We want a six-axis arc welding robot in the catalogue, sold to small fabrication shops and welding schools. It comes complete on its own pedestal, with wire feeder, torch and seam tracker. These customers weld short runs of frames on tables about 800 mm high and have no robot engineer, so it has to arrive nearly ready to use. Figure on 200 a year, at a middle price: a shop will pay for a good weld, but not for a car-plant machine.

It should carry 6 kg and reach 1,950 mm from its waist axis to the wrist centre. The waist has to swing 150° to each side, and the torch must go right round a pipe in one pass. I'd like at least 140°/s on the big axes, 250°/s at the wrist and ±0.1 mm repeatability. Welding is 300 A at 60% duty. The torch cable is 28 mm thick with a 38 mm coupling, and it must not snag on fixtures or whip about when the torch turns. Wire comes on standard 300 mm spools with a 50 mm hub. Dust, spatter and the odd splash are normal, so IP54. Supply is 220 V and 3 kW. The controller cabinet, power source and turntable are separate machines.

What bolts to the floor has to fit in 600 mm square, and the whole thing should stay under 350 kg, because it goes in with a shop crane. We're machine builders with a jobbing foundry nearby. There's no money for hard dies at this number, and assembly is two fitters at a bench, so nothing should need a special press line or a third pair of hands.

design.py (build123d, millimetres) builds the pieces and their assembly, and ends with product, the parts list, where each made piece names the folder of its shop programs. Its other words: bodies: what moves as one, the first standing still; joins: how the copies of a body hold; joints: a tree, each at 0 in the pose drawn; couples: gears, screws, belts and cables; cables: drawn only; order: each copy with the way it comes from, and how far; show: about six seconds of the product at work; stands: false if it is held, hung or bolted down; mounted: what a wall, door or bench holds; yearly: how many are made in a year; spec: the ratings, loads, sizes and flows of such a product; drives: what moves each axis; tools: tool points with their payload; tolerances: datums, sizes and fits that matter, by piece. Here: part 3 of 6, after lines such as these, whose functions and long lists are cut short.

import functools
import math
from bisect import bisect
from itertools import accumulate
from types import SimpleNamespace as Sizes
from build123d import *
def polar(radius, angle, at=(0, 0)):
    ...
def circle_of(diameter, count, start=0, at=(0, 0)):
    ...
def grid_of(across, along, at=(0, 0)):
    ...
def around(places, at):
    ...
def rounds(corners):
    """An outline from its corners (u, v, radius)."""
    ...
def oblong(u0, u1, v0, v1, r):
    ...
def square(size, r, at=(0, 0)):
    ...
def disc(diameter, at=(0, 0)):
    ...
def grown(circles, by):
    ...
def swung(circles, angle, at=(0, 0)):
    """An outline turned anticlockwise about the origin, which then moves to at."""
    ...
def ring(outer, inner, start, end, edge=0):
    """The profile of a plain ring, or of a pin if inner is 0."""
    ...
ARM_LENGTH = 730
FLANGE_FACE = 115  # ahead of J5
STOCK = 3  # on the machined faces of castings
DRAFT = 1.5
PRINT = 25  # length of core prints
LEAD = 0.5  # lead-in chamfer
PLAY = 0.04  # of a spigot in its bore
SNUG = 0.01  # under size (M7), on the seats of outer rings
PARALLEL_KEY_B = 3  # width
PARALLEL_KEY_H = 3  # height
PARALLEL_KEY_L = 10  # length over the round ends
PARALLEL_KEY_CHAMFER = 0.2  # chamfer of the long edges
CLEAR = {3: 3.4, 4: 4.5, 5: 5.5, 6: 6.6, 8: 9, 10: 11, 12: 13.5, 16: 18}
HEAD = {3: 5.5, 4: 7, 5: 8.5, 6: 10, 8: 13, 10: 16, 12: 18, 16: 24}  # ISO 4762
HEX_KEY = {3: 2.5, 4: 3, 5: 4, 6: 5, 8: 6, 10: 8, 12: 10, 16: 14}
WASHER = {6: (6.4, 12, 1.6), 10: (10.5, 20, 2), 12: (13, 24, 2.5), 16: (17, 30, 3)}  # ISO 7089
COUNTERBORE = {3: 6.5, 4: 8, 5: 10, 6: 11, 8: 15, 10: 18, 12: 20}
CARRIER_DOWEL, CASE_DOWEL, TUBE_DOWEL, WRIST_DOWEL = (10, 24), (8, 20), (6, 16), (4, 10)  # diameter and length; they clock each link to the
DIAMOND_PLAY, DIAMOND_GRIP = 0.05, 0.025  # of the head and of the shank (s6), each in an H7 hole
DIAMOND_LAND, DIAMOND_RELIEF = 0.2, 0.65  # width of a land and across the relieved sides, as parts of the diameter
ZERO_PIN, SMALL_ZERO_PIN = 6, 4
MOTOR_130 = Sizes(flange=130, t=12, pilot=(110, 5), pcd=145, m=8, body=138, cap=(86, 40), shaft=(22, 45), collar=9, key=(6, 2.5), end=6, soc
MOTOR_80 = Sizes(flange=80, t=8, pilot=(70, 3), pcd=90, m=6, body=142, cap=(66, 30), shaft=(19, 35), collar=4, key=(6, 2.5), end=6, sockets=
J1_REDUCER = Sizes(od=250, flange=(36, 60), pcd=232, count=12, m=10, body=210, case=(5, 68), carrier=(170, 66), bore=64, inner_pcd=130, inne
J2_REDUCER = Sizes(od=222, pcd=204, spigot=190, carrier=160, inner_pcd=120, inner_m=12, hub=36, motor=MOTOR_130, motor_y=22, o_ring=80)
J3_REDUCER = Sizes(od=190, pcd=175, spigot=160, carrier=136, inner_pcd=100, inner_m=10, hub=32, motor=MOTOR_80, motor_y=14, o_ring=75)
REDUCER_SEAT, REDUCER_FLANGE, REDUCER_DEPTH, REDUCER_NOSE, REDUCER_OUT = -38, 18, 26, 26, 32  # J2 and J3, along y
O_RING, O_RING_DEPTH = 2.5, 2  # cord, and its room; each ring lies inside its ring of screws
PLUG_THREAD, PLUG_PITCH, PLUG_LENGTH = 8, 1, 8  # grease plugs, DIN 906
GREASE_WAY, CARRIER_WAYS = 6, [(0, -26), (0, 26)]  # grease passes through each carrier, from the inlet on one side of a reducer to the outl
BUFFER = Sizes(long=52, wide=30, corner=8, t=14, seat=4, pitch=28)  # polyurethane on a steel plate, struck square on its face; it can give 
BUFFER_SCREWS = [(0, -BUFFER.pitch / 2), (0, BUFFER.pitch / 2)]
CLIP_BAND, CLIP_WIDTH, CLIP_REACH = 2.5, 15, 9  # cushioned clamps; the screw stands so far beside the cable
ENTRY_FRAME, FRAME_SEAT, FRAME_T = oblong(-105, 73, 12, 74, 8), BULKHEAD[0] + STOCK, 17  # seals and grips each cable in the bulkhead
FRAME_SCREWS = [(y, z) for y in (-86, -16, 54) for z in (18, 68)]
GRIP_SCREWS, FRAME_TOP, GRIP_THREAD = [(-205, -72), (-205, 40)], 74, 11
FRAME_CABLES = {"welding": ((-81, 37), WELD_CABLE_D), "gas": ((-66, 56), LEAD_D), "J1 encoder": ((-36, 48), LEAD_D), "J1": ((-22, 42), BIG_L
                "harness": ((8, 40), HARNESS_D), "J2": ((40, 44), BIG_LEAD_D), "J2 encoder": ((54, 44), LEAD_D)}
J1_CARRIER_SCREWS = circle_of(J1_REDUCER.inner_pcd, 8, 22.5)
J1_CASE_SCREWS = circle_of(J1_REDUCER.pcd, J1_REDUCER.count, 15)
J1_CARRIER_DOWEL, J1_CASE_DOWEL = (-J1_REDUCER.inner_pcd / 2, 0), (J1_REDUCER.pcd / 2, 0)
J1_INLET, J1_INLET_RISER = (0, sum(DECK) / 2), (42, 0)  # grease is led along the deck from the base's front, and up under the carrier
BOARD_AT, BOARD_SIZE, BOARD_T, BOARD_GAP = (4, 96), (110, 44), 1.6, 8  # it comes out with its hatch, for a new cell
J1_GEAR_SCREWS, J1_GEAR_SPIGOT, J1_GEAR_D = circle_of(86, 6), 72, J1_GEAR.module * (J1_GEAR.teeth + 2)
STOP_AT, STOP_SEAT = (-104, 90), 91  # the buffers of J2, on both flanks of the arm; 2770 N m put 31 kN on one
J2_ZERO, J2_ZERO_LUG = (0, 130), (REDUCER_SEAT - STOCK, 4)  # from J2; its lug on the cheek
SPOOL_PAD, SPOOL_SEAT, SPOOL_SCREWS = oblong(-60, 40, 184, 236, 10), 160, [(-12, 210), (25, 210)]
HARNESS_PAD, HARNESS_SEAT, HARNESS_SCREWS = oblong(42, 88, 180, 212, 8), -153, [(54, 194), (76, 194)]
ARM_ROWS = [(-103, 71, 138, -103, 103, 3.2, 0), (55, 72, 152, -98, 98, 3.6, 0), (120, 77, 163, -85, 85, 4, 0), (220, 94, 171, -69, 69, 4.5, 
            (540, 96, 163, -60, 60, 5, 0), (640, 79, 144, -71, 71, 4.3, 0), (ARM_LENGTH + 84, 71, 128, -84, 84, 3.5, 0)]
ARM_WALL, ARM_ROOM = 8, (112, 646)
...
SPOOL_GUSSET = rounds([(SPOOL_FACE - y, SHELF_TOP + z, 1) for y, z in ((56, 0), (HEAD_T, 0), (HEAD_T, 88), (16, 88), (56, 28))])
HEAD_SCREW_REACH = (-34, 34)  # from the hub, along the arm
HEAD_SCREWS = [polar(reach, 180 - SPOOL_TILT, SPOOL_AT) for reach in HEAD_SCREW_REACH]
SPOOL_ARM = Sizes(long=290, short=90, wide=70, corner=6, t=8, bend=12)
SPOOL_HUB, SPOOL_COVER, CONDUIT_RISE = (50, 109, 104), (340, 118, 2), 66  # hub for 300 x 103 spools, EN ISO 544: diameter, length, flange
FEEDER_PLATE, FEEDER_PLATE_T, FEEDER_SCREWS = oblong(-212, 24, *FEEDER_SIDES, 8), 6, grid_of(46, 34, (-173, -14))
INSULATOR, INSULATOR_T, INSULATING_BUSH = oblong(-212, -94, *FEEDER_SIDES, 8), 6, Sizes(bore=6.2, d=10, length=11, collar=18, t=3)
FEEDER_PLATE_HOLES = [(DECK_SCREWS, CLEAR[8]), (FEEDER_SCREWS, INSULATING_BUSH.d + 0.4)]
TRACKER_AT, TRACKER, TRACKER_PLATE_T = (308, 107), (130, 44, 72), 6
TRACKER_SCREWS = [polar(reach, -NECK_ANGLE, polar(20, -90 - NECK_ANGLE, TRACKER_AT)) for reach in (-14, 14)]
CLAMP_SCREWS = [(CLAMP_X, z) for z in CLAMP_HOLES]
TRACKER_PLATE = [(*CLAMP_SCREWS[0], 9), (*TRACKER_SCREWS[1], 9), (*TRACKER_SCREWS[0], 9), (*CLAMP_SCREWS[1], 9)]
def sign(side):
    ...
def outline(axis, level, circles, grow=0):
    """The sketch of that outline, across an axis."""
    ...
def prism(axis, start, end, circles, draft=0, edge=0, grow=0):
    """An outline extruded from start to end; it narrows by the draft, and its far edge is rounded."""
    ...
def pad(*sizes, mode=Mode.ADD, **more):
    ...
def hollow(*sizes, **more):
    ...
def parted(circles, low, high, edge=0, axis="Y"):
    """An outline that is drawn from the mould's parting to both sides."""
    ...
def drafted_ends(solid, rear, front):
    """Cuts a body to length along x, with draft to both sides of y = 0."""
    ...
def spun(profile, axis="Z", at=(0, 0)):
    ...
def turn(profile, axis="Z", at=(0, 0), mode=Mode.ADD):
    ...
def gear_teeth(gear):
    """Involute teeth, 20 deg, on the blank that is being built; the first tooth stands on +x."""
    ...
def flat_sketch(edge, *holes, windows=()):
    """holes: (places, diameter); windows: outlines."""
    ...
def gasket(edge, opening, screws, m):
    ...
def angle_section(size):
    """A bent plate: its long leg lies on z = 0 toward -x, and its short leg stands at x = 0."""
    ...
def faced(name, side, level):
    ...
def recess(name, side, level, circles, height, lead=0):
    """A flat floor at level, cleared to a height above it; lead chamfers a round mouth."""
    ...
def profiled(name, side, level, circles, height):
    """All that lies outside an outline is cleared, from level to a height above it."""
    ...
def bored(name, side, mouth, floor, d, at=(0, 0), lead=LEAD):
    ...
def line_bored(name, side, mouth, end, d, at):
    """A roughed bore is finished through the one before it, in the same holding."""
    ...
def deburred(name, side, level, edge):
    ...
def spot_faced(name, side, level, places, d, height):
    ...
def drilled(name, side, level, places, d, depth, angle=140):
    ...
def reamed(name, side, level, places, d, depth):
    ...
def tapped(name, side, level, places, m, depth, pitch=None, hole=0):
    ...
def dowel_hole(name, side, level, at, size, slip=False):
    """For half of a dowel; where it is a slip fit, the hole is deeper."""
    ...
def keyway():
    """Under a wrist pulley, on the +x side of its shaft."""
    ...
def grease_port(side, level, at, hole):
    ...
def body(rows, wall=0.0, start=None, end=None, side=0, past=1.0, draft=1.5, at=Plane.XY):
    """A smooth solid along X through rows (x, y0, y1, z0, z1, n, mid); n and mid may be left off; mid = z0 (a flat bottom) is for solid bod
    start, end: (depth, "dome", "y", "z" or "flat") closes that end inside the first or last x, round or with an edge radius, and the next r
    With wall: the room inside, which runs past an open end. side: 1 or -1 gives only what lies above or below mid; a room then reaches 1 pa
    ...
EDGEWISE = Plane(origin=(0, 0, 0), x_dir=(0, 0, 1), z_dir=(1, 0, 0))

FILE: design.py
@functools.cache
def arm_skin():
    with BuildPart() as skin:
        add(body(ARM_ROWS, start=(-ARM_ROWS[0][0], "y"), end=(ARM_ROWS[-1][4], "y"), at=EDGEWISE))
        add(parted(oblong(-300, 0, ARM_ROWS[0][0] + 1, ARM_ROWS[-1][0] - 1, 10), -200, 200, axis="X"), mode=Mode.INTERSECT)  # draft on its ends
        for at, boss, *_ in HUBS:
            add(prism("Y", HUB_FLOOR, HUB_FACE + 20, disc(boss, at)) & parted(oblong(HUB_FLOOR - 20, HUB_FACE + STOCK + 2, -200, 900, 5), -100, 100, axis="X"))
        for way in (-1, 1):
            pad("X", 0, way * (STOP_SEAT + STOCK), STOP_PAD, DRAFT, grow=2.6)
            pad("X", 0, way * (HORN_SEAT + STOCK), HORN, DRAFT, 2)
        pad("X", 0, HUB_PAD_SEAT - STOCK, HUB_PAD, DRAFT, grow=2.7)
        add(parted(oblong(HUB_FLOOR, HUB_FACE + STOCK + 1, 84, J2_ZERO[1] + 12, 3), -12, 12, 2, axis="X"))
        add(parted(oblong(HUB_FLOOR - 4, J3_ZERO_SEAT + STOCK, *(ARM_LENGTH + J3_ZERO[1] + z for z in (-12, 12)), 3), -12, 12, 2, axis="X"))
        for span, _ in ARM_FEET:
            add(parted(oblong(CLIP_PAD_CAST, -116, *span, 3), ARM_CLIPS[0][0] - 12, 12 - ARM_CLIPS[0][0], 2, axis="X"))
        for x, z in ARM_CLIPS:
            add(parted(oblong(CLIP_PAD_CAST, -150, z - 12, z + 12, 3), x - 12, 12 - x, 2, axis="X"))
    return skin.part


@functools.cache
def arm_cores():
    with BuildPart() as room:
        add(body(ARM_ROWS[1:], ARM_WALL, at=EDGEWISE))
        pad("Z", *ARM_ROOM, square(500, 10), mode=Mode.INTERSECT)
        for at in ARM_PLATE_SCREWS:
            hollow("Y", ARM_CLIP_SEAT, ARM_CLIP_SEAT + 20, disc(18, at))
        for at, _, inside, tip in HUBS:
            pad("Y", HUB_FLOOR, -171 - PRINT, disc(inside, at), -6)
            pad("Y", -120, -171 - PRINT, [(*at, inside / 2 - 6), tip], -6)
        for at in CORE_HOLES:
            pad("Y", -120, -70, disc(CORE_HOLE_D, at))
    return [room.part]

def make_lower_arm():
    with BuildPart() as arm:
        add(arm_skin())
        add(arm_cores(), mode=Mode.SUBTRACT)
        for (low, high), seat in ARM_FEET:
            recess("chucking foot", "-Y", seat, oblong(-38, 38, low - 6, high + 6, 7), seat - CLIP_PAD_CAST + 1)
        for (at, boss, *_), unit, screws in zip(HUBS, (J2_REDUCER, J3_REDUCER), (J2_CARRIER_SCREWS, J3_CARRIER_SCREWS)):
            recess("hub face", "+Y", HUB_FACE, disc(boss + 4, at), 2 * STOCK)
            bored("carrier seat", "+Y", HUB_FACE, CARRIER_FACE, unit.carrier, at)
            drilled("carrier screws", "+Y", CARRIER_FACE, screws, CLEAR[unit.inner_m], 24)
            dowel_hole("carrier dowel", "+Y", CARRIER_FACE, polar(unit.inner_pcd / 2, 90, at), CARRIER_DOWEL)
            spot_faced("washer seats", "-Y", HUB_SEAT, screws, WASHER[unit.inner_m][1] + 1, STOCK)
        tapped("grease ports", "+Y", CARRIER_FACE, GREASE_PORTS, PLUG_THREAD, 25, PLUG_PITCH)
        for joint, seat, at, down in (("J2", HUB_FACE, J2_ZERO, 46), ("J3", J3_ZERO_SEAT, around([J3_ZERO], J3_AT)[0], 20)):
            recess(f"{joint} zero pad", "+Y", seat, oblong(-20, 20, at[1] - down, at[1] + 20, 7), 2 * STOCK)
            reamed(f"{joint} zero", "+Y", seat, [at], ZERO_PIN, 10)
        for side in ("+X", "-X"):
            for _, z in ARM_CLIPS:
                recess("clip seat", side, -sign(side) / 2, oblong(CLIP_PAD_CAST - 12, ARM_CLIP_SEAT, z - 21, z + 21, 7), 32)
            recess("J2 buffer seat", side, sign(side) * STOP_SEAT, grown(STOP_PAD, 1), 14)
            tapped("J2 buffer screws", side, sign(side) * STOP_SEAT, STOP_SCREWS, 6, 14)
            recess("J3 buffer seat", side, sign(side) * HORN_SEAT, oblong(HORN_AT[0] - 48, HORN_AT[0] + 34, HORN_AT[1] - 19, HORN_AT[1] + 24, 7), STOCK + 1)
            tapped("J3 buffer screws", side, sign(side) * HORN_SEAT, HORN_SCREWS, 6, 14)
        recess("pad on the lower hub", "-X", HUB_PAD_SEAT, grown(HUB_PAD, 4), STOCK + 1)
        tapped("threads in that pad", "-X", HUB_PAD_SEAT, HUB_PAD_HOLES, 6, 10)
        spot_faced("seat on the upper hub", "-X", HUB_SPOT_SEAT, [HUB_SPOT], 20, STOCK + 1)
        tapped("thread in that seat", "-X", HUB_SPOT_SEAT, [HUB_SPOT], 8, 9)
        tapped("clip plate screws", "-Y", ARM_CLIP_SEAT, ARM_PLATE_SCREWS, 6, 12)
        for x, z in HARNESS_CLIPS:
            recess("harness clamp seat", "-Y", HARNESS_CLIP_SEAT, oblong(x - 11, 18, z - 24, z + 24, 7), STOCK + 1)
        tapped("harness clamp screws", "-Y", HARNESS_CLIP_SEAT, HARNESS_CLIPS, 6, 13)
    return arm.part


# ---------------------------------------------------------------- elbow
@functools.cache
def elbow_skin():
    upright = Axis((160, 0, 0), (0, 0, 1))
    with BuildPart() as skin:
        turn(BARREL, "X", J4_AT)
        add(prism("X", 100, LOBE_FRONT, LOBE, 0, 14).rotate(upright, DRAFT))
        add(prism("X", 100, BOX_FRONT, JUNCTION_BOX, 0, 12).rotate(upright, -DRAFT))
        add(parted(oblong(BARREL_REAR - 2 * STOCK, BARREL_FRONT + STOCK + 2, 0, 400, 10), -200, 200), mode=Mode.INTERSECT)
        add(parted(WEB, *WEB_SIDES, 10))
        pad("Y", 0, REDUCER_SEAT - STOCK, DRUM, DRAFT)
        drum = Solid.make_loft([outline("Y", y, circles).outer_wire() for y, circles in ((0, DRUM), (DRUM_LEFT, DRUM_END))], ruled=True)
        add(drum.fillet(4, drum.faces().sort_by(Axis.Y)[-1].edges()))
        add(parted(oblong(*DECK_PAD[:2], 80, FEEDER_SEAT + STOCK + 1, 3), *DECK_PAD[2:], 2))
        for lug in J3_LUGS:
            add(parted(grown(lug, 1.6), J3_LUG_END, 6, 2))
            add(parted([(0, 0, 60), (*((a + b) / 2 for a, b in zip(lug[0][:2], lug[2][:2])), 14)], REDUCER_SEAT - STOCK, 5))
        add(parted(DRUM_PAD, -4, DRUM_PAD_HOLES[1][0] + 12, 2))
        hollow("Y", DRUM_LEFT, DRUM_LEFT - 30, DRUM_POCKET, 3)
    return skin.part


@functools.cache
def elbow_cores():
    rear, front = BARREL_REAR - PRINT, BARREL_FRONT + PRINT
    with BuildPart() as barrel:
        pad("X", rear, J4_WALL[0], CABLE_ROOM)
        pad("X", J4_WALL[0] - 1, FRONT_PORT_SEAT - PLUG_LENGTH, BOX_SPACE, 0, 6)
        pad("Y", -100, -160, disc(ENTRY_D - 2 * STOCK, HARNESS_ENTRY), DRAFT)
        turn([(0, rear), (78, rear), (78, J4_WALL[1] + STOCK), (J4_ROOM, J4_WALL[1] + STOCK, 2), (J4_ROOM, J4_BEARING_X + STOCK), (150 - 2 * STOCK, J4_BEARING_X + STOCK), (150 - 2 * STOCK, front), (0, front)], "X", J4_AT)
        turn([(0, rear), (J4_UNIT.body[0] - 2 * STOCK, rear), (J4_UNIT.body[0] - 2 * STOCK, J4_WALL[1]), (84, J4_WALL[1]), (84, J4_PINION.end + 6, 2), (0, J4_PINION.end + 6)], "X", J4_DRIVE_AT)
    with BuildPart() as drum:  # J3 reducer's room and the motor's pocket
        floor, seat = REDUCER_SEAT + REDUCER_DEPTH - 1, J3_REDUCER.motor_y + STOCK
        turn([(0, REDUCER_SEAT - PRINT), (J3_REDUCER.spigot - 3 * STOCK, REDUCER_SEAT - PRINT), (J3_REDUCER.spigot - 2 * STOCK, floor), (120, floor), (90, -4), (42, -4), (42, seat),
              (MOTOR_POCKET + 2, seat, 3), (MOTOR_POCKET - 3, DRUM_LEFT + PRINT), (0, DRUM_LEFT + PRINT)], "Y")
    with BuildPart() as web:
        pad("Y", WEB_SIDES[0] + 9, WEB_SIDES[1] - 9, WEB_ROOM, 0, 5)
        pad("Y", 0, WEB_SIDES[0] - PRINT, grown(WEB_ROOM, -4), DRAFT)
    return [barrel.part, drum.part, web.part]


def make_elbow_housing():
    with BuildPart() as elbow:
        add(elbow_skin())
        for core in elbow_cores():
            add(core, mode=Mode.SUBTRACT)
        recess("J3 reducer seat", "-Y", REDUCER_SEAT, disc(J3_REDUCER.od + 10), STOCK + 1)
        bored("J3 reducer spigot", "-Y", REDUCER_SEAT, REDUCER_SEAT + REDUCER_DEPTH + O_RING_DEPTH, J3_REDUCER.spigot, lead=1)
        tapped("J3 case screws", "-Y", REDUCER_SEAT, J3_CASE_SCREWS, 8, 20)
        dowel_hole("J3 case dowel", "-Y", REDUCER_SEAT, (0, J3_REDUCER.pcd / 2), CASE_DOWEL)
        reamed("J3 zero", "-Y", J3_LUG_END, [J3_ZERO], ZERO_PIN, 24)
        tapped("thread in the drum's corner", "-Y", REDUCER_SEAT - STOCK, [DRUM_CORNER], 6, 10)
        recess("harness socket seat", "-Y", ENTRY_SEAT, square(56, 7, HARNESS_ENTRY), 2 * STOCK)
        bored("harness socket", "-Y", ENTRY_SEAT, ENTRY_SEAT + ENTRY_DEPTH + 1, ENTRY_D, HARNESS_ENTRY)
        tapped("harness socket screws", "-Y", ENTRY_SEAT, grid_of(*ENTRY_GRID, HARNESS_ENTRY), 4, 8)
        recess("J3 motor seat", "+Y", J3_REDUCER.motor_y, disc(116), STOCK + 1)
        bored("J3 motor pilot", "+Y", J3_REDUCER.motor_y, J3_REDUCER.motor_y - MOTOR_80.pilot[1] - O_RING_DEPTH, MOTOR_80.pilot[0])
        tapped("J3 motor screws", "+Y", J3_REDUCER.motor_y, J3_MOTOR_SCREWS, 6, 14)
        tapped("J3 grease inlet", "+Y", J3_REDUCER.motor_y, [J3_INLET], PLUG_THREAD, PLUG_LENGTH + 4, PLUG_PITCH, 22)
        drilled("way for the J3 zero pin", "+Y", 6, [J3_ZERO], ZERO_PIN + 2, 6 - J3_LUG_END - 20)
        recess("feeder deck", "+Z", FEEDER_SEAT, grown(oblong(*DECK_PAD, 2), 9), STOCK + 2)
        tapped("feeder bracket screws", "+Z", FEEDER_SEAT, DECK_SCREWS, 8, 14)
        spot_faced("clip seat", "+Z", BOX_CLIP_SEAT, [(BOX_CLIP[0], BOX_CLIP[1] + 5)], 32, 2 * STOCK)
        tapped("clip screw", "+Z", BOX_CLIP_SEAT, [BOX_CLIP], 6, 8)
        spot_faced("J4 zero seat", "+Z", J4_ZERO_SEAT, [(J4_ZERO[0], 0)], 14, STOCK)
        reamed("J4 zero", "+Z", J4_ZERO_SEAT, [(J4_ZERO[0], 0)], ZERO_PIN, 7)
        faced("front of the barrel", "+X", BARREL_FRONT)
        deburred("front of the barrel", "+X", BARREL_FRONT, disc(BARREL_D, J4_AT))
        bored("J4 bearing", "+X", BARREL_FRONT, J4_BEARING_X, J4_BEARING[1] - SNUG, J4_AT)
        bored("seal seat", "+X", J4_WALL[1] + STOCK, J4_WALL[1] - J4_REAR_SEAL[2], J4_REAR_SEAL[1], J4_AT, 1)
        bored("way for the shaft", "+X", J4_WALL[1] - J4_REAR_SEAL[2], J4_WALL[0] - 1, 86, J4_AT, 0)
        tapped("retainer screws", "+X", BARREL_FRONT, around(J4_RETAINER_SCREWS, J4_AT), 5, 13)
        recess("lid seat", "-X", BARREL_REAR, grown(LID, 3), 2 * STOCK + 1)
        recess("J4 reducer seat", "-X", BARREL_REAR, disc(J4_UNIT.od + 2, J4_DRIVE_AT), 2 * STOCK + 1)
        bored("J4 reducer", "-X", BARREL_REAR, J4_WALL[1] + 1, J4_UNIT.body[0], J4_DRIVE_AT)
        tapped("J4 reducer screws", "-X", BARREL_REAR, around(J4_UNIT_SCREWS, J4_DRIVE_AT), 4, 13)
        tapped("lid screws", "-X", BARREL_REAR, LID_SCREWS, 5, 13)
        recess("pad on the drum", "-X", DRUM_PAD_SEAT, oblong(-14, 70, 0, 40, 8.5), STOCK + 2)
        tapped("threads in that pad", "-X", DRUM_PAD_SEAT, DRUM_PAD_HOLES, 6, 10)
        for port in J4_GREASE_PORTS:
            grease_port(*port, 19)
        grease_port("+X", FRONT_PORT_SEAT, FRONT_PORTS[1], 15)
    return elbow.part


def make_j4_shaft():
    """Like the other turned pieces of J4, it is built along z, which is the elbow's x."""
    with BuildPart() as shaft:
        turn(J4_SHAFT)
        tapped("ring gear screws", "-Z", J4_BEARING_X, J4_GEAR_SCREWS, 5, 13)
        drilled("tube screws", "+Z", J4_FLANGE[1], SHAFT_SCREWS, CLEAR[6], J4_FLANGE[1] - SHAFT_SCREW_SEAT + 1)
        dowel_hole("tube dowel", "+Z", J4_FLANGE[1], TUBE_DOWEL_AT, TUBE_DOWEL, True)
        reamed("J4 zero", "+Y", TUBE_FLANGE_D / 2, [(0, J4_ZERO[1])], ZERO_PIN, 7)
        spot_faced("counterbores", "-Z", SHAFT_SCREW_SEAT, SHAFT_SCREWS, COUNTERBORE[6], SHAFT_SCREW_SEAT - J4_FLANGE[0])
    return shaft.part


def make_j4_gear():
    with BuildPart() as gear:
        turn(J4_GEAR_BLANK)
        drilled("screws", "-Z", J4_GEAR_SCREW_SEAT, J4_GEAR_SCREWS, CLEAR[5], J4_BEARING_X - J4_GEAR_SCREW_SEAT + 1)
        gear_teeth(J4_GEAR)
    return gear.part


def make_j4_pinion():
    with BuildPart() as pinion:
        turn(J4_PINION_BLANK)
        spot_faced("counterbores", "+Z", PINION_SCREW_SEAT, J4_PINION_SCREWS, COUNTERBORE[5], J4_PINION.end - PINION_SCREW_SEAT)
        drilled("screws", "+Z", PINION_SCREW_SEAT, J4_PINION_SCREWS, CLEAR[5], PINION_SCREW_SEAT - J4_PINION_SEAT + 1)
        for angle in SPRING_ANGLES:
            recess("spring pocket", "-Z", J4_PINION.start + SPRING_POCKET, swung(SPRING_SLOT, angle), SPRING_POCKET)
        reamed("service pin", "+Z", J4_PINION.end, SERVICE_HOLES[:1], SERVICE_PIN, J4_PINION.end - J4_PINION.start + 0.5)
        gear_teeth(J4_PINION)
    return pinion.part


def make_j4_scissor_ring():
    with BuildPart() as gear:
        turn(SCISSOR_BLANK)
        reamed("pins", "+Z", J4_SCISSOR.end, SCISSOR_PINS, SCISSOR_PIN[0], J4_SCISSOR.end - SCISSOR_PIN_SEAT)
        reamed("service pin and spanner", "+Z", J4_SCISSOR.end, SERVICE_HOLES, SERVICE_PIN, J4_SCISSOR.end - J4_PINION_SEAT + 0.5)
        gear_teeth(J4_SCISSOR)
    return gear.part


def make_scissor_spring():
    with BuildPart() as spring:
        turn(ring(SCISSOR_SPRING.outer, SCISSOR_SPRING.outer - 2 * SCISSOR_SPRING.wire, 0, SCISSOR_SPRING.fitted))
    return spring.part


def make_j4_retainer():
    with BuildPart() as retainer:
        turn(J4_RETAINER)
        spot_faced("counterbores", "+Z", J4_RETAINER_FACE - 5, J4_RETAINER_SCREWS, COUNTERBORE[5], 5)
        drilled("screws", "+Z", J4_RETAINER_FACE - 5, J4_RETAINER_SCREWS, CLEAR[5], 10)
    return retainer.part


def make_motor_adapter():
    with BuildPart() as adapter:
        turn(ADAPTER)
        spot_faced("counterbores", "-Z", ADAPTER_SEAT - ADAPTER_T + 4.5, J4_UNIT_SCREWS, 7.5, 4.5)
        drilled("reducer screws", "-Z", ADAPTER_SEAT - ADAPTER_T + 4.5, J4_UNIT_SCREWS, CLEAR[4], 11)
        tapped("motor screws", "-Z", ADAPTER_SEAT - ADAPTER_T, J4_MOTOR_SCREWS, 5, 10.5)
    return adapter.part


def make_elbow_lid():
    """Lies in the lid's plane: its x is the elbow's y, and its y the elbow's z."""
    with BuildPart() as lid:
        extrude(flat_sketch(LID, *LID_HOLES), amount=LID_T)
        tapped("gland screws", "+Z", LID_T, LID_GLAND_SCREWS, 3, LID_T + 1.5)
    return lid.part


def make_lid_gasket():
    return gasket(LID, LID_OPENING, LID_SCREWS, 5)


def make_inner_sleeve():
    with BuildPart() as sleeve:
        turn(INNER_SLEEVE)
    return sleeve.part


# ---------------------------------------------------------------- forearm
def turned_tube():
    with BuildPart() as tube:
        turn(TUBE_BLANK, "X")
        with BuildSketch():
            add(outline("Z", 0, rounds([(x, d / 2, r) for d, x, r in (*TUBE_WAIST, (180, TUBE_WAIST[0][1], 1))])))
        revolve(axis=Axis.X, mode=Mode.SUBTRACT)
    return tube.part


def make_forearm_tube():
    with BuildPart() as tube:
        add(turned_tube())
        drilled("ways for the fork's screws", "-X", J4_FLANGE[1], TUBE_SCREW_RING, *DRIVER_WAY)
        tapped("shaft screws", "-X", J4_FLANGE[1], SHAFT_SCREWS, 6, 16)
        drilled("fork screws", "+X", FORK_ROOT, TUBE_SCREW_RING, CLEAR[8], FORK_ROOT - TUBE_SEAT + 1)
        for side, face in (("-X", J4_FLANGE[1]), ("+X", FORK_ROOT)):
            dowel_hole("dowel", side, face, TUBE_DOWEL_AT, TUBE_DOWEL)
    return tube.part


@functools.cache
def fork_skin():
    with BuildPart() as skin:
        add(parted(FORK_SIDE, -FORK_HALF - STOCK, FORK_HALF + STOCK, 4))
        turn(FORK_TAPER, "X", mode=Mode.INTERSECT)
        add(drafted_ends(spun([(0, 500), (ROOT_D, 500), (ROOT_D, 548), (ROOT_D - 42, 562), (0, 562)], "X"), FORK_ROOT - STOCK - 1, 600))
    return skin.part


@functools.cache
def fork_cores():
    with BuildPart() as room:
        pad("Z", -110, 125, FORK_GAP)
        for d, end in (J5_BOSS, J5_COLLAR):
            hollow("Y", -FORK_HALF, -end, disc(d, J5_AT), DRAFT, 2)
        add(drafted_ends(prism("X", CHANNEL_START - 5, 905, TORCH_CHANNEL), CHANNEL_START, 900))
        turn([(0, FORK_ROOT - PRINT), (TUBE_SPIGOT - 2 * STOCK, FORK_ROOT - PRINT), (TUBE_SPIGOT - 2 * STOCK, SLEEVE_SEAL_X - STOCK, 3), (60, SLEEVE_SEAL_X - STOCK), (60, CHANNEL_START + 3), (0, CHANNEL_START + 3)], "X")
        pad("Y", -BAY_HALF, BAY_HALF, MOTOR_BAY)
        hollow("Z", FORK_CLIP_SEAT, FORK_CLIP_SEAT - 15, disc(18, FORK_CLIP))
        pad("Y", TINE_INSIDE - 1, COVER_BOSS_TOP + CAST_GAP, swung(BOSS_RELIEF, 0, J5_AT))
        pad("Y", -16, 16, WIRE_WAY)
        for belt in (J5_BELT, J6_BELT):
            pad("Y", sign(belt.side) * (BAY_HALF - 1), sign(belt.side) * (FORK_HALF + PRINT), oblong(belt.at[0] - 25, belt.at[0] + 25, MOTOR_RISE - 22, MOTOR_RISE + 22, 5), DRAFT)
        for window in LEAD_WINDOWS:
            pad("Y", 1 - BAY_HALF, -FORK_HALF - PRINT, window, DRAFT, grow=0.5)
        pad("Y", 0, -FORK_HALF - PRINT, disc(J5_UNIT.body[0] - STOCK, J5_AT), DRAFT)
    return [room.part]

def make_fork():
    with BuildPart() as fork:
        add(fork_skin())
        add(fork_cores(), mode=Mode.SUBTRACT)
        for side, at in FORK_TOOLING.items():
            drilled("relief for the fixture's bolt", side, sign(side) * FORK_HALF, [at], 14, 6, 118)
            drilled("tooling hole", side, sign(side) * FORK_HALF, [at], CLEAR[6], FORK_HALF - BAY_HALF + 1)
        for belt in (J5_BELT, J6_BELT):
            side, out = belt.side, sign(belt.side)
            faced("cover face", side, out * FORK_HALF)
            deburred("cover face", side, out * FORK_HALF, grown(FORK_SIDE, -FORK_HALF * math.tan(math.radians(DRAFT))))
            x, z = belt.at
            recess("motor plate seat", side, out * PLATE_SEAT, oblong(x - 46, x + 46, z - 24, z + 24, 5.5), FORK_HALF - PLATE_SEAT)
            tapped("motor plate screws", side, out * PLATE_SEAT, grid_of(*PLATE_SCREWS, belt.at), 4, 10)
            tapped("cover screws", side, out * FORK_HALF, COVER_SCREWS[:-2], 4, 11)
            tapped("cover screws through the tine", side, out * FORK_HALF, COVER_SCREWS[-2:], 4, 13)
        recess("J5 reducer seat", "-Y", -J5_SEAT, disc(J5_UNIT.od + 1, J5_AT), FORK_HALF - J5_SEAT)
        bored("J5 reducer", "-Y", -J5_SEAT, 1 - J5_BOSS[1], J5_UNIT.body[0], J5_AT)
        tapped("J5 reducer screws", "-Y", -J5_SEAT, around(J5_UNIT_SCREWS, J5_AT), 4, 10)
        tapped("connector screws", "-Y", -FORK_HALF, [screw for at in WRIST_CONNECTORS for screw in around(CONNECTOR_SCREWS, at)], 3, 11)
        recess("J6 sleeve seat", "+Y", J6_SEAT, disc(51, J5_AT), FORK_HALF - J6_SEAT)
        bored("J6 sleeve, to be bored in line from the other side", "+Y", J6_SEAT, TINE_INSIDE - 1, 31.5, J5_AT, 0)
        line_bored("J6 sleeve", "-Y", TINE_INSIDE - 1, J6_SEAT + 1, 32, J5_AT)
        reamed("J5 zero", "+Y", FORK_HALF, around([J5_ZERO], J5_AT), SMALL_ZERO_PIN, FORK_HALF - TINE_INSIDE + 2)
        tapped("J6 sleeve screws", "+Y", J6_SEAT, around(J6_SLEEVE_SCREWS, J5_AT), 4, 8)
        faced("root", "-X", FORK_ROOT)
        deburred("root", "-X", FORK_ROOT, disc(ROOT_D))
        bored("spigot seat", "-X", FORK_ROOT, FORK_ROOT + 5, TUBE_SPIGOT)
        bored("seal seat", "-X", SLEEVE_SEAL_X - STOCK, GUIDE_X + GUIDE_WIDTH, SLEEVE_SEAL[1], lead=1)
        tapped("tube screws", "-X", FORK_ROOT, TUBE_SCREW_RING, 8, 15)
        dowel_hole("tube dowel", "-X", FORK_ROOT, TUBE_DOWEL_AT, TUBE_DOWEL, True)
        spot_faced("clip seat", "+Z", FORK_CLIP_SEAT, [(FORK_CLIP[0], FORK_CLIP[1] + 5)], 32, STOCK)
        tapped("clip screw", "+Z", FORK_CLIP_SEAT, [FORK_CLIP], 6, 8)
    return fork.part


def belt_cover(side):
    out, inward = sign(side), "-Y" if side == "+Y" else "+Y"
    with BuildPart() as cover:
        pad("Y", out * COVER_FACE, out * COVER_OUT, COVER, edge=COVER_EDGE)
        recess("room for the belt", inward, out * (COVER_OUT - COVER_WALL), grown(COVER, -COVER_RIM), COVER_OUT - COVER_WALL - COVER_FACE)
        drilled("screws", inward, out * COVER_FACE, COVER_SCREWS, CLEAR[4], COVER_SEAT - COVER_FACE + 1)
        spot_faced("counterbores", side, out * COVER_SEAT, COVER_SCREWS, COUNTERBORE[4], COVER_OUT - COVER_SEAT)
    return cover.part


def make_left_cover():
    return belt_cover("+Y")


def make_right_cover():
    return belt_cover("-Y")


def make_cover_gasket():
    """Lies in the joint's plane: its y is the forearm's z."""
    return gasket(COVER, grown(COVER, -COVER_RIM), COVER_SCREWS, 4)


def make_sleeve_guide():
    with BuildPart() as guide:
        turn(SLEEVE_GUIDE)
    return guide.part


def plate_slots():
    return [[(x - PLATE_TRAVEL / 2, y, CLEAR[4] / 2), (x + PLATE_TRAVEL / 2, y, CLEAR[4] / 2)] for x, y in grid_of(*PLATE_SCREWS)]


def make_motor_plate():
    with BuildPart() as plate:
        with BuildSketch():
            RectangleRounded(*MOTOR_PLATE[:2], PLATE_CORNER)
            Circle(PLATE_BORE / 2, mode=Mode.SUBTRACT)
            for slot in plate_slots():
                add(outline("Z", 0, slot), mode=Mode.SUBTRACT)
        extrude(amount=MOTOR_PLATE[2])
        tapped("motor screws", "+Z", MOTOR_PLATE[2], WRIST_MOTOR_SCREWS, 4, MOTOR_PLATE[2] + 2)
    return plate.part


def make_j5_cap():
    with BuildPart() as cap:
        turn(J5_CAP)
        drilled("screws", "+Z", CAP_SEAT + 4, J5_UNIT_SCREWS, CLEAR[4], 6)
    return cap.part


def make_j5_shaft():
    with BuildPart() as shaft:
        turn(J5_SHAFT)
        keyway()
    return shaft.part


def make_j6_sleeve():
    with BuildPart() as sleeve:
        turn(J6_SLEEVE)
        drilled("screws", "+Z", J6_SEAT + 4, J6_SLEEVE_SCREWS, CLEAR[4], 5)
    return sleeve.part


# ---------------------------------------------------------------- wrist
def make_wrist_housing():
    with BuildPart() as wrist:
        add(Solid.make_box(*(b - a for a, b in zip(*WRIST_BLOCK)), Plane(WRIST_BLOCK[0])))
        faced("front", "+X", WRIST_FRONT)
        profiled("body", "+X", WRIST_REAR - 9, WRIST_BODY, WRIST_FRONT - WRIST_REAR + 9)
        bored("way for the torch cable", "+X", WRIST_FRONT, WRIST_REAR - 2, 57, lead=0)
        bored("J6 bearing", "+X", WRIST_FRONT, J6_BEARING_X, J6_BEARING[1] - SNUG, lead=0.3)
        bored("room for the ring gear", "+X", J6_BEARING_X, HYPOID_RING[2] - 1, 79, lead=0)
        bored("seal seat", "+X", HYPOID_RING[2] - 1, WRIST_REAR + 3, J6_REAR_SEAL[1])
        tapped("retainer screws", "+X", WRIST_FRONT, J6_RETAINER_SCREWS, 4, 10)
        recess("gap between the ears", "-X", WRIST_REAR - 1, oblong(RIGHT_EAR_AT[0], EAR_INSIDE, -66, 66, 11), WRIST_REAR - WRIST_BLOCK[0][0])
        faced("gear cover face", "+Y", EAR_FACE)
        profiled("left ear", "+Y", EAR_INSIDE - 1, LEFT_EAR_CUT, EAR_FACE - EAR_INSIDE + 1)
        recess("gear pocket", "+Y", GEAR_FLOOR, GEAR_POCKET, EAR_FACE - GEAR_FLOOR)
        bored("pinion bearing", "+Y", EAR_FACE, PINION_SHOULDER, PINION_SEAT, HYPOID_AT, 0.3)
        bored("relief for its inner ring", "+Y", PINION_SHOULDER, PINION_SHOULDER - 3, 19, HYPOID_AT, 0)
        drilled("way for the pinion", "+Y", PINION_SHOULDER - 3, [HYPOID_AT], 13, PINION_SHOULDER - 2 - HYPOID_HEAD[1])
        reamed("idler pin", "+Y", GEAR_FLOOR, [IDLER_AT], 8, 9)
        reamed("cover dowel", "+Y", EAR_FACE, [GEAR_COVER_DOWEL], 3, 5)
        tapped("cover screws", "+Y", EAR_FACE, GEAR_COVER_SCREWS, 3, 8)
        recess("face of the right ear", "-Y", RIGHT_EAR_AT[1], oblong(-44, WRIST_REAR - 1, -66, 66, 11), RIGHT_EAR_AT[1] - WRIST_BLOCK[0][1] + 1)
        recess("relief for the fork's collar", "-Y", CAST_GAP - J5_COLLAR[1], oblong(20, J5_COLLAR[0] / 2 + CAST_GAP, -50, 50, 11), WRIST_D / 2 + CAST_GAP - J5_COLLAR[1] + 1)
        profiled("right ear", "-Y", RIGHT_EAR_AT[0] + 1, RIGHT_EAR, RIGHT_EAR_AT[0] - RIGHT_EAR_AT[1] + 1)
        bored("J5 output", "-Y", RIGHT_EAR_AT[1], J5_UNIT.output - J5_SEAT, J5_UNIT.bore - 1)
        bored("pilot bearing", "-Y", J5_UNIT.output - J5_SEAT, -PILOT_BEARING_Y, PILOT_BEARING[1] - SNUG, lead=0.3)
        bored("relief for its inner ring", "-Y", -PILOT_BEARING_Y, 1 - PILOT_BEARING_Y, 12, lead=0)
        tapped("J5 output screws", "-Y", J5_UNIT.output - J5_SEAT, J5_OUTPUT_SCREWS, 4, 11)
        dowel_hole("J5 output dowel", "-Y", J5_UNIT.output - J5_SEAT, J5_OUTPUT_DOWEL, WRIST_DOWEL)
        reamed("J6 zero", "-Y", -WRIST_D / 2, [(J6_ZERO[0], 0)], SMALL_ZERO_PIN, 6)
    return wrist.part


def make_gear_cover():
    with BuildPart() as cover:
        pad("Y", EAR_FACE, COVER_BOSS_TOP, LEFT_EAR)
        bored("pinion bearing", "-Y", EAR_FACE, GEAR_COVER_OUT, PINION_SEAT, HYPOID_AT, 0.3)
        bored("room for the nut", "-Y", GEAR_COVER_OUT, PINION_END + 0.5, 22, HYPOID_AT, 0)
        reamed("idler pin", "-Y", EAR_FACE, [IDLER_AT], 8, 4)
        reamed("dowel", "-Y", EAR_FACE, [GEAR_COVER_DOWEL], 3, 5.5)
        profiled("boss", "+Y", GEAR_COVER_OUT, disc(COVER_BOSS, HYPOID_AT), COVER_BOSS_TOP - GEAR_COVER_OUT)
        bored("way for the input gear", "+Y", GEAR_COVER_OUT, EAR_FACE - 1, 34, lead=0)
        bored("ear bearing", "+Y", GEAR_COVER_OUT, EAR_BEARING_Y, EAR_BEARING[1] - SNUG, lead=0.3)
        spot_faced("counterbores", "+Y", GEAR_COVER_OUT - 3, GEAR_COVER_SCREWS, 6, 3)
        drilled("screws", "+Y", GEAR_COVER_OUT - 3, GEAR_COVER_SCREWS, CLEAR[3], 6)
        reamed("J5 zero", "+Y", GEAR_COVER_OUT, [J5_ZERO], SMALL_ZERO_PIN, 5)
    return cover.part


def make_pinion_spacer():
    with BuildPart() as spacer:
        turn(PINION_SPACER)
        recess("opening", "+X", SPACER_OPENING, oblong(-15, 15, GEAR_FLOOR - 4, EAR_FACE + 4, 3.5), PINION_BEARING[1] / 2 - SPACER_OPENING)
    return spacer.part


def make_j6_input_gear():
    with BuildPart() as gear:
        turn(J6_INPUT)
        keyway()
        gear_teeth(SMALL_GEAR)
    return gear.part


def make_j6_idler():
    with BuildPart() as gear:
        turn(IDLER_BLANK)
        gear_teeth(IDLER)
    return gear.part


def make_idler_pin():
    with BuildPart() as pin:
        turn(IDLER_PIN)
    return pin.part


def make_j6_gear():
    with BuildPart() as gear:
        turn(J6_GEAR_BLANK)
        gear_teeth(SMALL_GEAR)
    return gear.part


def make_j6_retainer():
    with BuildPart() as retainer:
        turn(J6_RETAINER)
        drilled("screws", "+Z", J6_RETAINER_FACE, J6_RETAINER_SCREWS, CLEAR[4], 9)
    return retainer.part


def make_tool_flange():
    with BuildPart() as flange:
        turn(TOOL_FLANGE)
        tapped("tool screws", "+Z", FLANGE_FACE, TOOL_SCREWS, 4, 10)
        reamed("tool dowel", "+Z", FLANGE_FACE, [TOOL_DOWEL], 4, 6)
        reamed("J6 zero", "-X", -J6_FRONT_SEAL[0] / 2, [(0, J6_ZERO[1])], SMALL_ZERO_PIN, 6)
    return flange.part


# ---------------------------------------------------------------- brackets
def bent_bracket(size, long_holes, short_holes):
    """Holes are (distance from the other leg's outer face, y, diameter)."""
    with BuildPart() as bracket:
        extrude(angle_section(size), amount=size.wide / 2, both=True)
        fillet(bracket.edges().filter_by(Axis.Z).group_by(Axis.X)[0] + bracket.edges().filter_by(Axis.X).group_by(Axis.Z)[-1], size.corner)
        for distance, y, d in long_holes:
            hollow("Z", 0, size.t, disc(d, (-distance, y)))
        for distance, y, d in short_holes:
            hollow("X", 0, -size.t, disc(d, (y, distance)))
    return bracket.part


def make_harness_bracket():
    with BuildPart() as bracket:
        add(bent_bracket(HARNESS_BRACKET, [], []))
        drilled("screws", "+X", 0, [(x - HARNESS_BRACKET_AT[0], HARNESS_BRACKET_AT[1] - z) for x, z in HARNESS_SCREWS], CLEAR[6], HARNESS_BRACKET.t + 1)
        tapped("clip screws", "-Z", 0, [(-distance, 0) for distance, *_ in BRACKET_CLIPS], 6, HARNESS_BRACKET.t + 2)
    return bracket.part


def make_clip_plate():
    with BuildPart() as plate:
        extrude(flat_sketch(CLIP_PLATE, (CLIP_PLATE_SCREWS, CLEAR[6])), amount=CLIP_PLATE_T)
        tapped("clip screw, for either way up", "+Z", CLIP_PLATE_T, around(CLIP_PLATE_SCREWS, (0, CLIP_PLATE_CLIP)), 6, CLIP_PLATE_T + 2)
    return plate.part


def spool_arm_holes():
    return [(SPOOL_REACH, 0, CLEAR[12])], [(CONDUIT_RISE, 0, 16.5)]


def make_spool_arm():
    with BuildPart() as arm:
        add(bent_bracket(SPOOL_ARM, *spool_arm_holes()))
        tapped("head screws", "-Z", 0, [(-SPOOL_REACH + reach, 0) for reach in HEAD_SCREW_REACH], 8, SPOOL_ARM.t + 3)
    return arm.part


def make_spool_post():
    side, wall, corner = POST
    with BuildPart() as post:
        with BuildSketch(Plane.XY.offset(POST_SPAN[0])):
            RectangleRounded(side, side, corner)
            RectangleRounded(side - 2 * wall, side - 2 * wall, corner - wall, mode=Mode.SUBTRACT)
        extrude(amount=POST_SPAN[1] - POST_SPAN[0])
    return post.part


def make_spool_foot():
    with BuildPart() as foot:
        extrude(flat_sketch(SPOOL_FOOT, (SPOOL_SCREWS, CLEAR[10])), amount=SPOOL_FOOT_T)
    return foot.part


def make_spool_shelf():
    with BuildPart() as shelf:
        extrude(flat_sketch(SPOOL_SHELF), amount=HEAD_T)
    return shelf.part


def make_spool_head():
    with BuildPart() as head:
        extrude(flat_sketch(SPOOL_HEAD, ([SPOOL_AT], CLEAR[12]), (HEAD_SCREWS, CLEAR[8])), amount=HEAD_T)
    return head.part


def make_spool_gusset():
    with BuildPart() as gusset:
        extrude(flat_sketch(SPOOL_GUSSET), amount=HEAD_T)
    return gusset.part


def make_feeder_plate():
    with BuildPart() as plate:
        extrude(flat_sketch(FEEDER_PLATE, *FEEDER_PLATE_HOLES), amount=FEEDER_PLATE_T)
    return plate.part


def make_feeder_insulator():
    with BuildPart() as plate:
        extrude(flat_sketch(INSULATOR), amount=INSULATOR_T)
        spot_faced("bushes", "+Z", -0.3, FEEDER_SCREWS, INSULATING_BUSH.d + 0.5, INSULATOR_T + 0.3)
    return plate.part


def make_tracker_plate():
    with BuildPart() as plate:
        extrude(flat_sketch(TRACKER_PLATE, (TRACKER_SCREWS, CLEAR[6])), amount=TRACKER_PLATE_T)
        tapped("clamp screws", "+Z", TRACKER_PLATE_T, CLAMP_SCREWS, 6, TRACKER_PLATE_T + 2)
    return plate.part


# ---------------------------------------------------------------- bought: standard parts
def hexagon(flats, start, end, mode=Mode.ADD):
    add(Solid.extrude(Face(Wire.make_polygon([(*at, start) for at in circle_of(flats / math.cos(math.radians(30)), 6)])), (0, 0, end - start)), mode=mode)


def bore_out(places, d, start, end, axis="Z"):
    add([prism(axis, start, end, disc(d, at)) for at in places], mode=Mode.SUBTRACT)


@functools.cache
def make_screw(m, length):
    """ISO 4762."""
    with BuildPart() as screw:
        turn([(0, -length), (m, -length, 0.12 * m), (m, 0), (HEAD[m], 0), (HEAD[m], m, 0.09 * m), (0, m)])
        hexagon(HEX_KEY[m], 0.45 * m, m, Mode.SUBTRACT)
    return screw.part


@functools.cache
def make_button_screw():
    """ISO 7380, M6 x 16."""
    with BuildPart() as screw:
        with BuildSketch(Plane.XZ):
            with BuildLine():
                Polyline((2.1, 3.3), (0, 3.3), (0, -16), (2.4, -16), (3, -15.4), (3, 0), (5.25, 0), (5.25, 0.5))
                RadiusArc((5.25, 0.5), (2.1, 3.3), -5.6)
            make_face()
        revolve(axis=Axis.Z)
        hexagon(4, 1.2, 3.3, Mode.SUBTRACT)
    return screw.part


@functools.cache
def make_set_screw(m, length):
    """ISO 4026."""
    with BuildPart() as screw:
        turn([(0, -length), (m, -length, 0.12 * m), (m, 0), (0, 0)])
        hexagon(m / 2, -length / 2, 0, Mode.SUBTRACT)
    return screw.part


@functools.cache
def make_ring(inner, outer, width, edge=0):
    """A washer, or a dowel if inner is 0."""
    with BuildPart() as piece:
        turn(ring(outer, inner, 0, width, edge))
    return piece.part


def make_dowel(size):
    return make_ring(0, *size, size[0] / 10)


@functools.cache
def make_diamond_pin(size):
    """A round shank to press in, and above it a head whose two lands lie on x."""
    d, length = size
    shank, head, land = d + DIAMOND_GRIP, d - DIAMOND_PLAY, DIAMOND_LAND * d
    with BuildPart() as pin:
        turn([(0, 0), (shank, 0, d / 10), (shank, length / 2), (head, length / 2), (head, length, d / 10), (0, length)])
        with BuildSketch(Plane.XY.offset(length / 2)):
            reach = math.sqrt(head ** 2 - land ** 2) / 2
            Polygon((-d, land / 2), (-reach, land / 2), (0, DIAMOND_RELIEF * d / 2), (reach, land / 2), (d, land / 2), (d, d), (-d, d), align=None)
            mirror(about=Plane.XZ)
        extrude(amount=length / 2, mode=Mode.SUBTRACT)
    return pin.part


@functools.cache
def make_parallel_key_key():
    with BuildPart() as key:
        with BuildSketch():
            SlotOverall(PARALLEL_KEY_L, PARALLEL_KEY_B)
        extrude(amount=PARALLEL_KEY_H)
        chamfer(key.faces().sort_by(Axis.Z)[0].edges() + key.faces().sort_by(Axis.Z)[-1].edges(), PARALLEL_KEY_CHAMFER)
    return key.part


def make_lock_nut():
    d, height, _ = PINION_NUT
    with BuildPart() as nut:
        turn([(PINION_BEARING[0], 0), (13.5, 0), (d, 1.2), (d, height, 0.3), (PINION_BEARING[0], height)])
        with PolarLocations(d / 2, 4):
            Box(4, 3, 2 * height, mode=Mode.SUBTRACT)
    return nut.part


def make_nut(m, flats, height):
    with BuildPart() as nut:
        hexagon(flats, 0, height)
        bore_out([(0, 0)], m, 0, height)
    return nut.part


@functools.cache
def make_standoff():
    with BuildPart() as standoff:
        hexagon(5.5, 0, BOARD_GAP)
        pad("Z", 0, -4, disc(3))
        bore_out([(0, 0)], 3, 2, BOARD_GAP)
    return standoff.part


@functools.cache
def make_eye_bolt():
    """DIN 580, M16."""
    with BuildPart() as bolt:
        turn([(0, -27), (16, -27, 1.2), (16, 0), (35, 0), (35, 5), (8, 12), (0, 12)])
        with Locations(Location((0, 0, 30.5), (90, 0, 0))):
            Torus(24.5, 7)
    return bolt.part


@functools.cache
def make_buffer():
    with BuildPart() as buffer:
        pad("Z", 0, BUFFER.t, oblong(-BUFFER.wide / 2, BUFFER.wide / 2, -BUFFER.long / 2, BUFFER.long / 2, BUFFER.corner), edge=1.5)
        bore_out(BUFFER_SCREWS, CLEAR[6], 0, BUFFER.t)
        bore_out(BUFFER_SCREWS, COUNTERBORE[6], BUFFER.seat, BUFFER.t)
    return buffer.part


def make_insulating_bush():
    bush = INSULATING_BUSH
    with BuildPart() as insulator:
        turn([(bush.bore, -bush.length), (bush.d, -bush.length, 0.5), (bush.d, 0), (bush.collar, 0), (bush.collar, bush.t), (bush.bore, bush.t)])
    return insulator.part


def make_cable_entry():
    """It is split, with a slit grommet for each cable, a pressure plate over them and a gasket behind; they are drawn as one"""
    with BuildPart() as frame:
        pad("X", FRAME_SEAT, FRAME_SEAT - FRAME_T, ENTRY_FRAME, edge=2)
        bore_out(FRAME_SCREWS, CLEAR[5], FRAME_SEAT, FRAME_SEAT - FRAME_T, "X")
        bore_out(GRIP_SCREWS, 5, FRAME_TOP, FRAME_TOP - GRIP_THREAD)
        for at, d in FRAME_CABLES.values():
            bore_out([at], d + 0.2, FRAME_SEAT, FRAME_SEAT - FRAME_T, "X")
    return frame.part


@functools.cache
def make_clip(d):
    """The cable runs along y, beside the screw."""
    centre = (d / 2 + CLIP_REACH, d / 2 + CLIP_BAND)
    with BuildPart() as clip:
        pad("Y", -CLIP_WIDTH / 2, CLIP_WIDTH / 2, disc(d + 2 * CLIP_BAND, centre))
        pad("Z", 0, 2, oblong(-7.5, centre[0] - 1, -CLIP_WIDTH / 2 + 0.5, CLIP_WIDTH / 2 - 0.5, 3))
        bore_out([centre], d + 0.4, -CLIP_WIDTH, CLIP_WIDTH, "Y")
        bore_out([(0, 0)], CLEAR[6], 0, 2)
    return clip.part


def make_gland(length, *leads):
    """leads: (side, row, diameter). Its nut squeezes a slit insert round them; flange, nut and insert are drawn as one"""
    with BuildPart() as gland:
        pad("Z", 0, GLAND_FLANGE_T, square(GLAND_FLANGE, 4))
        turn([(0, -LID_T), (GLAND_D, -LID_T, LEAD), (GLAND_D, length - 14), (GLAND_D + 4, length - 14, 1), (GLAND_D + 4, length - 4, 1), (GLAND_D, length - 4), (GLAND_D, length, 1), (0, length)])
        bore_out(GLAND_SCREWS, CLEAR[3], 0, GLAND_FLANGE_T)
        for side, row, d in leads:
            bore_out([(side * GLAND_LEADS, -row * GLAND_LEADS)], d + 0.2, -LID_T, length)
    return gland.part

def make_sleeve_grommet():
    """Its lip stops the sleeve, and guards the torch cable from the sleeve's edge."""
    end = LID_IN - SLEEVE_SPAN[0]
    with BuildPart() as grommet:
        turn([(SLEEVE[0], -2, 1), (SLEEVE_HOLE + 2, -2), (SLEEVE_HOLE + 2, 0), (SLEEVE_HOLE, 0), (SLEEVE_HOLE, LID_T), (SLEEVE_HOLE + 7, LID_T), (SLEEVE_HOLE + 3, end + 3, 1), (50, end + 3, 1), (50, end), (SLEEVE[0], end)])
    return grommet.part


def make_o_ring(bore):
    with BuildPart() as seal:
        Torus((bore + O_RING) / 2, O_RING / 2)
    return seal.part


def make_seal(size):
    """A rotary shaft seal, with its back on z = 0."""
    shaft, outer, width = size
    with BuildPart() as seal:
        turn([(shaft + 1.2, 0), (outer, 0, 0.3), (outer, width), (outer - 2, width), (outer - 2, 1.5), (shaft + 3, 1.5), (shaft + 3, 0.85 * width), (shaft + 1, 0.85 * width), (shaft, 0.7 * width), (shaft, 0.6 * width)])
    return seal.part


@functools.cache
def make_inner_ring(size, land):
    with BuildPart() as inner:
        turn(ring(land, size[0], 0, size[2]))
    return inner.part


@functools.cache
def make_outer_ring(size, land):
    with BuildPart() as outer:
        turn([(land + 0.1, 0.3), (size[1] - (size[1] - land) / 3, 0.3), (size[1] - (size[1] - land) / 3, 0), (size[1], 0), (size[1], size[2]), (size[1] - (size[1] - land) / 3, size[2]),
              (size[1] - (size[1] - land) / 3, size[2] - 0.3), (land + 0.1, size[2] - 0.3)])
    return outer.part


# ---------------------------------------------------------------- bought: servo motors; the shaft points to +z, and the sockets to +x
def motor_layout(motor):
    d = motor.shaft[0] + 3
    width = round(d / 2.5)
    return Sizes(journal=d, bearing=(d + 0.06, 2 * d - 3, width), bearings=(-1 - width, 1 - motor.body), stator=round(0.8 * motor.flange), rotor=round(0.48 * motor.flange),
                 stack=(round(-0.66 * motor.body), -3 - width), brake=(4 + width - motor.body, round(-0.72 * motor.body)), encoder=-motor.body - 6)


def motor_sockets(motor):
    """Diameter, reach from the axis and level of the power socket and of the encoder's."""
    stand = 8 if motor.end else 2
    return [(motor.sockets[0], motor.flange / 2 + stand + 2, round(-0.75 * motor.body)), (motor.sockets[1], motor.cap[0] / 2 + stand + 2, -motor.body - motor.cap[1] / 2 - 1)]


def make_motor_housing(motor):
    inside, half, back = motor_layout(motor), motor.flange / 2, -motor.body - motor.cap[1]
    cut = (motor.pcd - HEAD[motor.m] - 2) / math.sqrt(2) - half
    octagon = [(u * math.cos(a) - v * math.sin(a), u * math.sin(a) + v * math.cos(a), motor.t / 2) for a in (k * math.pi / 2 for k in range(4)) for u, v in ((half, -cut), (half, cut))]
    seat, width = inside.bearing[1:]
    with BuildPart() as housing:
        pad("Z", 0, -motor.t, square(motor.flange, motor.flange / 5))
        pad("Z", -motor.t, -motor.body, rounds(octagon), 0, motor.t / 4)
        pad("Z", -motor.body, back, disc(motor.cap[0]), 0, motor.t / 4)
        pad("Z", 0, motor.pilot[1], disc(motor.pilot[0] - PLAY))
        for seam in (-motor.t - round(motor.body / 10), round(-0.56 * motor.body)):  # between the end shields and the stator's frame
            add(prism("Z", seam, seam - 1, rounds(octagon), grow=1) - prism("Z", seam, seam - 1, rounds(octagon), grow=-0.6), mode=Mode.SUBTRACT)
        for at in circle_of(motor.cap[0] - 2 * motor.t, 4, 45):  # the cap's screws
            pad("Z", back, back - motor.t / 5, disc(0.6 * motor.t, at), edge=motor.t / 20)
        for at in circle_of((motor.cap[0] + motor.flange) / 2, 4, 45) if motor is MOTOR_130 else ():  # the rear shield's screws
            pad("Z", -motor.body, -motor.body - 5, disc(HEAD[5], at), edge=0.5)
        for d, reach, z in motor_sockets(motor):
            pad("X", 0, reach, disc(d, (0, z)))
        turn([(0, 10), (inside.journal + 1, 10), (inside.journal + 1, -1), (seat, -1), (seat, -1 - width), (inside.stator, -1 - width), (inside.stator, 1 + width - motor.body), (seat, 1 + width - motor.body),
              (seat, 1 - motor.body), (inside.journal + 1, 1 - motor.body), (inside.journal + 1, -motor.body - 2), (motor.cap[0] - 5, -motor.body - 2), (motor.cap[0] - 5, back + 3), (0, back + 3)], mode=Mode.SUBTRACT)
        bore_out(circle_of(motor.pcd, 4, 45), CLEAR[motor.m], 0, -motor.t)
    return housing.part


def make_motor_rotor(motor):
    """With its magnets, brake disc, encoder disc and key."""
    inside, (d, length) = motor_layout(motor), motor.shaft
    disc_at = inside.brake[1] + 0.3
    with BuildPart() as rotor:
        turn([(0, length), (d, length, 0.5), (d, motor.collar), (inside.journal, motor.collar), (inside.journal, inside.bearings[0] - 0.05), (inside.journal + 3, inside.bearings[0] - 0.05), (inside.journal + 3, inside.stack[1] - 4),
              (inside.rotor, inside.stack[1] - 4), (inside.rotor, inside.stack[0] + 4), (inside.journal + 3, inside.stack[0] + 4), (inside.journal + 3, disc_at + 2), (inside.stator - 6, disc_at + 2), (inside.stator - 6, disc_at),
              (inside.journal + 3, disc_at), (inside.journal + 3, inside.brake[0] - 2.95), (inside.journal, inside.brake[0] - 2.95), (inside.journal, inside.encoder + 1.5), (motor.cap[0] - 10, inside.encoder + 1.5),
              (motor.cap[0] - 10, inside.encoder + 0.5), (0, inside.encoder + 0.5)])
        pad("X", 0, d / 2 + motor.key[1], [(0, z, motor.key[0] / 2) for z in (motor.collar + 5, length - (5 if motor.end else 2.5))])  # DIN 6885
        if motor.end:
            bore_out([(0, 0)], motor.end, length, length - 16)
    return rotor.part


def make_motor_stator(motor):
    inside = motor_layout(motor)
    (low, high), bore = inside.stack, inside.rotor + 1
    with BuildPart() as stator:
        turn([(bore, low + 4), (bore + 3, low + 4), (bore + 3, low, 1), (inside.stator - 4, low, 1), (inside.stator - 4, low + 4), (inside.stator, low + 4),
              (inside.stator, high - 4), (inside.stator - 4, high - 4), (inside.stator - 4, high, 1), (bore + 3, high, 1), (bore + 3, high - 4), (bore, high - 4)])
    return stator.part


def make_motor_brake(motor):
    inside = motor_layout(motor)
    with BuildPart() as brake:
        turn(ring(inside.stator, inside.journal + 5, *inside.brake, 0.5))
    return brake.part


def make_motor_encoder(motor):
    inside = motor_layout(motor)
    with BuildPart() as encoder:
        pad("Z", inside.encoder, inside.encoder - 1.6, disc(motor.cap[0] - 5))
        pad("Z", inside.encoder - 1.6, inside.encoder - 4, square(motor.cap[0] / 3, 0.5))
    return encoder.part


@functools.cache
def make_plug(d):
    """An angled plug. It goes onto its socket along -z, and the lead leaves along +x."""
    with BuildPart() as plug:
        turn([(d, -6), (1.25 * d, -6, 0.5), (1.25 * d, 0.25 * d, 0.5), (d, 0.25 * d), (d, 1.3 * d, 0.2 * d), (0, 1.3 * d), (0, 0), (d, 0)])
        turn([(0, 0), (0.9 * d, 0), (0.9 * d, d), (d, d), (d, 1.4 * d), (0.6 * d, 1.7 * d), (0, 1.7 * d)], "X", (0, 0.78 * d))
    return plug.part


# ---------------------------------------------------------------- bought: reducers
def keyed_bore(motor, start, end):
    d, (width, height) = motor.shaft[0], motor.key
    bore_out([(0, 0)], d, start, end)
    hollow("Z", start, end, oblong(0, d / 2 + height + 0.3, -width / 2, width / 2, 0.1))


def o_ring_groove(bore, level, way):
    turn(ring(bore + 2 * O_RING + 1, bore - 1, level, level + way * O_RING_DEPTH), mode=Mode.SUBTRACT)


def main_bearing(d, level, play):
    """The rolling elements between a unit's fixed and turning parts, as a ridge."""
    return [(d + play, level - 3 - play), (d + 5 + play, level), (d + play, level + 3 + play)]


def make_j1_case():
    unit = J1_REDUCER
    (low, high), d = unit.case, unit.carrier[0]
    with BuildPart() as case:
        turn([(d + 0.1, high), (unit.body - PLAY, high, LEAD), (unit.body - PLAY, unit.flange[1]), (unit.od, unit.flange[1]), (unit.od, unit.flange[0], 1), (unit.body, unit.flange[0]), (unit.body, low, 1), (d + 0.1, low),
              *main_bearing(d, 16, 0.1), *main_bearing(d, 56, 0.1)])
        bore_out(J1_CASE_SCREWS, CLEAR[unit.m], *unit.flange)
        bore_out([J1_CASE_DOWEL], CASE_DOWEL[0], *unit.flange)
    return case.part


def make_j1_carrier():
    unit = J1_REDUCER
    d, height = unit.carrier
    with BuildPart() as carrier:
        turn([(unit.bore, 0), (d - PLAY, 0, 1), (d - PLAY, 5), *main_bearing(d, 16, 0), *main_bearing(d, 56, 0), (d, height), (unit.sleeve[0] + 0.1, height), *main_bearing(unit.sleeve[0], 52, 0.1)[::-1],
              (unit.sleeve[0] + 0.1, unit.sleeve[1] - 1), (unit.bore, unit.sleeve[1] - 1)])
        bore_out(J1_CARRIER_SCREWS, unit.inner_m, 0, 24)
        bore_out([J1_CARRIER_DOWEL], CARRIER_DOWEL[0], 0, CARRIER_DOWEL[1] / 2 + 1)
        bore_out([J1_INLET_RISER], GREASE_WAY, 0, unit.sleeve[1])
        o_ring_groove(unit.o_ring, 0, 1)
    return carrier.part


def make_j1_input():
    d, low, high = J1_REDUCER.sleeve
    with BuildPart() as sleeve:
        turn([(J1_REDUCER.bore, low), (d, low), *main_bearing(d, 52, 0), (d, high), (J1_GEAR_SPIGOT, high), (J1_GEAR_SPIGOT, high - 5), (J1_REDUCER.bore, high - 5)])
        bore_out(J1_GEAR_SCREWS, 5, high, high - 13)
    return sleeve.part


def make_reducer_case(unit):
    """J2 and J3: the flange seats on z = 0, and the carrier looks to +z."""
    with BuildPart() as case:
        turn([(unit.carrier + 0.1, REDUCER_NOSE), (unit.spigot, REDUCER_NOSE, 1), (unit.spigot, REDUCER_FLANGE), (unit.od, REDUCER_FLANGE, 1), (unit.od, 0), (unit.spigot - PLAY, 0), (unit.spigot - PLAY, -REDUCER_DEPTH, LEAD),
              (unit.carrier + 0.1, -REDUCER_DEPTH), *main_bearing(unit.carrier, -16, 0.1), *main_bearing(unit.carrier, 16, 0.1)])
        bore_out(circle_of(unit.pcd, 16, 11.25), CLEAR[8], 0, REDUCER_FLANGE)
        bore_out([(0, unit.pcd / 2)], CASE_DOWEL[0], 0, CASE_DOWEL[1] / 2 + 1)
    return case.part
